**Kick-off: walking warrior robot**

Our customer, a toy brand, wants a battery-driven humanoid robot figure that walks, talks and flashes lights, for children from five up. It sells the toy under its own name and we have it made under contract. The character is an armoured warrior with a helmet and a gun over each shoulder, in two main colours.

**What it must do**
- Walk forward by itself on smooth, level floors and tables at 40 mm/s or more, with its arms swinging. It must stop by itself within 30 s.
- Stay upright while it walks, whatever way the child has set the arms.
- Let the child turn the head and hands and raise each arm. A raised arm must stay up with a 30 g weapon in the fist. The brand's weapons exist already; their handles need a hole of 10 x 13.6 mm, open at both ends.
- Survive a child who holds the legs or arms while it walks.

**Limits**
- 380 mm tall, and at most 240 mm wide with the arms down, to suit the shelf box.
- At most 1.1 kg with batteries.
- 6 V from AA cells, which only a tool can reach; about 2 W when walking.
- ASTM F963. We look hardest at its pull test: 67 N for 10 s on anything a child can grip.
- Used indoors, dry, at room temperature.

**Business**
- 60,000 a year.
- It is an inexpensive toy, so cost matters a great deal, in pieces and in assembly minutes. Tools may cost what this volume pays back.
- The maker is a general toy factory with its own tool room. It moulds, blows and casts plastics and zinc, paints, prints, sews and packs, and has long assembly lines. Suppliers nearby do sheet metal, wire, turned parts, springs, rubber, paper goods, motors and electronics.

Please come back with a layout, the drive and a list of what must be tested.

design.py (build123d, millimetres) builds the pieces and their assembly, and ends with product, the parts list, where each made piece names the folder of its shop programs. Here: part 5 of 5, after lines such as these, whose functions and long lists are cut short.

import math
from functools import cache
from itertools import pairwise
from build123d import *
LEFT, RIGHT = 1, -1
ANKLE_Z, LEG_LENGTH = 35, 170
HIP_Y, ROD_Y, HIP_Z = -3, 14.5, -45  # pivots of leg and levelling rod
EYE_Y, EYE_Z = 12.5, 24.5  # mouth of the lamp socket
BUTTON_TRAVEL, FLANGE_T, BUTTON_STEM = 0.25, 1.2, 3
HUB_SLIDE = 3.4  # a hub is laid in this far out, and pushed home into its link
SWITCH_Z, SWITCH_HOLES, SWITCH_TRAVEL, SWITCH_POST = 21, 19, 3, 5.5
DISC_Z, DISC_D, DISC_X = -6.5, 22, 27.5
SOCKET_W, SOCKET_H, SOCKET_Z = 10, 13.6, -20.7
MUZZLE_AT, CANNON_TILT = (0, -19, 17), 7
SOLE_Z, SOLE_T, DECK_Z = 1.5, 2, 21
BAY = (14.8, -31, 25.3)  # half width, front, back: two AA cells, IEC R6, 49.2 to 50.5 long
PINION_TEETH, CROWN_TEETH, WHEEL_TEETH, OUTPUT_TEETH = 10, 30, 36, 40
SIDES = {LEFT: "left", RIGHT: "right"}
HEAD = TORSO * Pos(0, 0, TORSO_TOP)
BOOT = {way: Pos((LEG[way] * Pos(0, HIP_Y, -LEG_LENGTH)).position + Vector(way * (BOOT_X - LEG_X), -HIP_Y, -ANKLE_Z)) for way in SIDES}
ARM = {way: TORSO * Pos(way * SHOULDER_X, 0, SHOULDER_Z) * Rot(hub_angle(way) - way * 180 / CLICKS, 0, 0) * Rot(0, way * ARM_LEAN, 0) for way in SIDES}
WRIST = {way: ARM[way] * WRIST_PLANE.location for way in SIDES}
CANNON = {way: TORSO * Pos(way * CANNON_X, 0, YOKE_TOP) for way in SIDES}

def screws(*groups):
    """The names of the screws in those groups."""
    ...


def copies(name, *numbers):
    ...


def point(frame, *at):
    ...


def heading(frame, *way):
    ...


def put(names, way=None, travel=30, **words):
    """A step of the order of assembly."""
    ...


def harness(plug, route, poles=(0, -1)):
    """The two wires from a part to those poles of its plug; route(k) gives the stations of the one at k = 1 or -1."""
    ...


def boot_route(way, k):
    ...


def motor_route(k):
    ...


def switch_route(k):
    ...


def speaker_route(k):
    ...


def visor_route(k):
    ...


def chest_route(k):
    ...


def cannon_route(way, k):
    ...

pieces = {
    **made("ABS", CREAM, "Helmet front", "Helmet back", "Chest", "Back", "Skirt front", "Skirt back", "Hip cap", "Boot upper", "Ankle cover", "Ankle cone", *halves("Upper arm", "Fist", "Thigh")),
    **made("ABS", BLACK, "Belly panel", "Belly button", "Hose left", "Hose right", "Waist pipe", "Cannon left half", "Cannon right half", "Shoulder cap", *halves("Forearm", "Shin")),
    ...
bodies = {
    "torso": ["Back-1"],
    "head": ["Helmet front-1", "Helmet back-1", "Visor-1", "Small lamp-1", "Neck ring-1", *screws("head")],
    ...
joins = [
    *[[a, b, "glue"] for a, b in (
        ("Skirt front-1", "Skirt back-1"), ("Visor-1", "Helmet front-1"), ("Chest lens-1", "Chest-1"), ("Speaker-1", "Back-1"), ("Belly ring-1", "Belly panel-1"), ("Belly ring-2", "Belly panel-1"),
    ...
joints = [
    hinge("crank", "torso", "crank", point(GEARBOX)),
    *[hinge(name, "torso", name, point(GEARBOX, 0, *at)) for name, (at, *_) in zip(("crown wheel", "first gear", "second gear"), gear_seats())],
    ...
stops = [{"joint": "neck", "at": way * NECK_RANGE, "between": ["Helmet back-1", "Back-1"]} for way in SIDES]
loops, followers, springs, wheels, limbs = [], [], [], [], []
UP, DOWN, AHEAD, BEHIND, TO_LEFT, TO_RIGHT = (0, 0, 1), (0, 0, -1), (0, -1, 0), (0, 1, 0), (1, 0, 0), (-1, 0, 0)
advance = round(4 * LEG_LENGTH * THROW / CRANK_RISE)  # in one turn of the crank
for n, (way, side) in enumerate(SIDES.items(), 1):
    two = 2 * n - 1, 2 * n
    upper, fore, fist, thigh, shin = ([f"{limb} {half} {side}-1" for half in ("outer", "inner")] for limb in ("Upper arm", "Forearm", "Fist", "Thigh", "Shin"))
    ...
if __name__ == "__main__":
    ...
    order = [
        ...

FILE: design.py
        {"group": "chassis", "steps": [
            put("Gearbox left-1"), put(["Hip shaft-1", "Rod shaft-1"], TO_RIGHT, 90), put(copies("Gear axle", 1, 2, 3), TO_RIGHT), put("@crank", TO_RIGHT, 45), put("Compound gear-2", TO_RIGHT),
            put("Compound gear-1", TO_RIGHT), put("@motor", TO_RIGHT), put("Crown wheel-1", TO_RIGHT), put("Gearbox right-1", TO_RIGHT, 80), put(screws("gearbox"), TO_RIGHT),
            put("Eccentric left-1", TO_LEFT, 15), put("Eccentric right-1", TO_RIGHT, 15), put("@left leg", TO_LEFT, 70), put("@right leg", TO_RIGHT, 70), put("Hip cap-1", TO_LEFT, 15), put("Hip cap-2", TO_RIGHT, 15),
            put("Arm link-1", TO_LEFT), put("Link pin-1", TO_LEFT), put("Arm link-2", TO_RIGHT), put("Link pin-2", TO_RIGHT)]},
        {"group": "board", "steps": [put("Board-1"), put(["Walk switch-1", "Walk stem-1"], AHEAD, 10), put(["Talk switch-1", "Talk stem-1"], AHEAD, 10)]},
        {"group": "belly", "steps": [put("Belly panel-1"), put(copies("Belly ring", 1, 2), AHEAD, 10), put(copies("Belly button", 1, 2), BEHIND, 45), put(copies("Button pad", 1, 2), BEHIND, 45),
            put("@board", BEHIND), put(screws("board"), BEHIND)]},
        {"group": "chest", "steps": [
            put("Chest-1"), put("Chest lens-1", BEHIND, 60), put("Small lamp-2", BEHIND, 60), put("@belly", AHEAD, 45), put(screws("belly"), BEHIND), put(["Hose left-1", "Hose right-1"], AHEAD),
            put([f"{kind} label {side}-1" for kind in ("Plate", "Badge") for side in SIDES.values()], AHEAD)]},
        put("Back-1"), put("Speaker-1", AHEAD, 50), put(["Slide switch-1", "Switch lever-1"], AHEAD, 60), put(copies("Short screw", 1, 2), AHEAD, 50),
        put("@chassis", AHEAD, 130), put(screws("ears"), AHEAD, 50),
        *[put(f"@{side} arm", path=[[way * HUB_SLIDE, 0, 0], [0, -130, 0]]) for way, side in SIDES.items()],
        put(["@head", "@left cannon", "@right cannon"], AHEAD, 80), put("@chest", AHEAD, 60), put(screws("torso"), BEHIND, 55),
        put("Skirt front-1", AHEAD, 70), put("Skirt back-1", BEHIND, 70), put(screws("skirt"), BEHIND, 45), put(copies("Waist pipe", 1, 2), AHEAD, 40),
        put(["Upper patch-1", "Lower patch-1"], AHEAD, 15), put("Middle patch-1", AHEAD, 15), put(copies("Cell", 1, 2, 3, 4), DOWN),
        *[put(f"Cell door-{n}", (1, 0, -0.25), 40, turn={"at": point(BOOT[way], -BAY[0], 0, SOLE_Z + SOLE_T), "axis": BEHIND, "angle": 15}) for n, way in enumerate(SIDES, 1)],
        put(copies("Door screw", 1, 2), DOWN),
    ]

    product = {
        "name": "CB II walking toy robot",
        "yearly": 60000,
        "pieces": pieces,
        "bodies": bodies,
        "joins": joins,
        "joints": joints,
        "stops": stops,
        "loops": loops,
        "couples": [
            {"follows": "second gear", "drive": "crank", "ratio": -OUTPUT_TEETH / PINION_TEETH, "between": ["Compound gear-2", "Output gear-1"]},
            {"follows": "first gear", "drive": "second gear", "ratio": -WHEEL_TEETH / PINION_TEETH, "between": ["Compound gear-1", "Compound gear-2"]},
            {"follows": "crown wheel", "drive": "first gear", "ratio": -WHEEL_TEETH / PINION_TEETH, "between": ["Crown wheel-1", "Compound gear-1"]},
            {"follows": "rotor", "drive": "crown wheel", "ratio": -CROWN_TEETH / PINION_TEETH, "between": ["Pinion-1", "Crown wheel-1"]},
        ],
        "followers": followers,
        "springs": springs,
        "rolls": {"along": AHEAD, "wheels": wheels},
        # 0.7 mN m at 9,200 rpm on 5.6 V, through 156 to 1 at 65%; the clutch limits the peak
        "drives": [{"joint": "crank", "by": ["Motor-1", "Motor shaft-1"], "rated": 0.07, "peak": 0.15, "speed": 355, "brake": False}],
        "tools": [{"on": f"Fist outer {side}-1", "at": point(WRIST[way], 0, 0, SOCKET_Z), "payload_kg": 0.03} for way, side in SIDES.items()],
        # Rails. 6 V, 0.9 A: two AA cells (3 V) and a resettable fuse in each boot, put in series on the board (J1, J2), through the guard diode D3 and the slide switch (J3), which stops everything.
        # 5 V, 10 mA: from 6 V through D1, for the speech chip U1, which reads the two belly switches.
        # Motor: 0.3 A, 0.5 A while the clutch slips, from 6 V through its own resettable fuse F1 (0.35 A hold, 0.7 A trip; it stalls at 0.8 A), switched by Q1 with the flyback diode D2 (J4). U1 stops it 20 s after each press.
        # Speaker: 8 ohm, from 6 V through R5, pulsed by Q3 (J3, with the switch). Lamps in visor, chest and cannons: 10 mA each from 6 V through their own resistors, switched by Q2 (J5 to J8).
        # Each lead has 100 mm to spare, so that the chest lies open beside the back for plugging in; the spare is tied and folds between the chest's two guard ribs. Drawn taut
        "cables": [
            *[wire for way, side in SIDES.items() for wire in harness(f"{side} boot", lambda k: boot_route(way, k)) + harness(f"{side} cannon", lambda k: cannon_route(way, k))],
            *harness("back", switch_route, (0, 1)), *harness("back", speaker_route, (2, 3)), *harness("motor", motor_route), *harness("visor", visor_route), *harness("chest", chest_route),
        ],
        "order": order,
        "show": [
            {"move": {"power": SWITCH_TRAVEL, "walk": BUTTON_TRAVEL}, "seconds": 0.3},
            {"light": True, "move": {"walk": 0}, "seconds": 0.2},
            {"move": {"crank": 1080, "roll": 3 * advance}, "seconds": 3, "steady": True},
            {"move": {"left shoulder": -75, "right shoulder": -45, "neck": 25}, "seconds": 1},
            {"move": {"left wrist": 90, "right wrist": -90, "neck": -25}, "seconds": 0.8},
            {"move": {"crank": 1440, "roll": 4 * advance, "neck": 0}, "seconds": 1, "steady": True},
        ],
        "spec": {
            "grams": 810, "volts": 6, "watts": 2, "size": [None, None, 380],
            "loads": [  # the tension test of ASTM F963, held for 10 s
                {"on": copy, "newtons": 67, "way": way, "at": at} for copy, way, at in (
                    ("Fist outer right-1", TO_RIGHT, point(WRIST[RIGHT], 0, 0, SOCKET_Z)),
                    ("Boot upper-1", TO_LEFT, point(BOOT[LEFT], 0, HIP_Y, ANKLE_Z)),
                    ("Boot upper-2", DOWN, point(BOOT[RIGHT], 0, HIP_Y, ANKLE_Z)),
                    ("Fist outer left-1", heading(WRIST[LEFT], 0, 0, -1), point(WRIST[LEFT], 0, 0, SOCKET_Z)),
                    ("Upper arm outer right-1", TO_RIGHT, point(ARM[RIGHT], -DISC_X, 0, 0)),
                    ("Helmet front-1", UP, point(HEAD, 0, 0, EYE_Z)),
                    ("Cannon left half-1", UP, point(CANNON[LEFT], 0, 0, MUZZLE_AT[2])))],
        },
    }
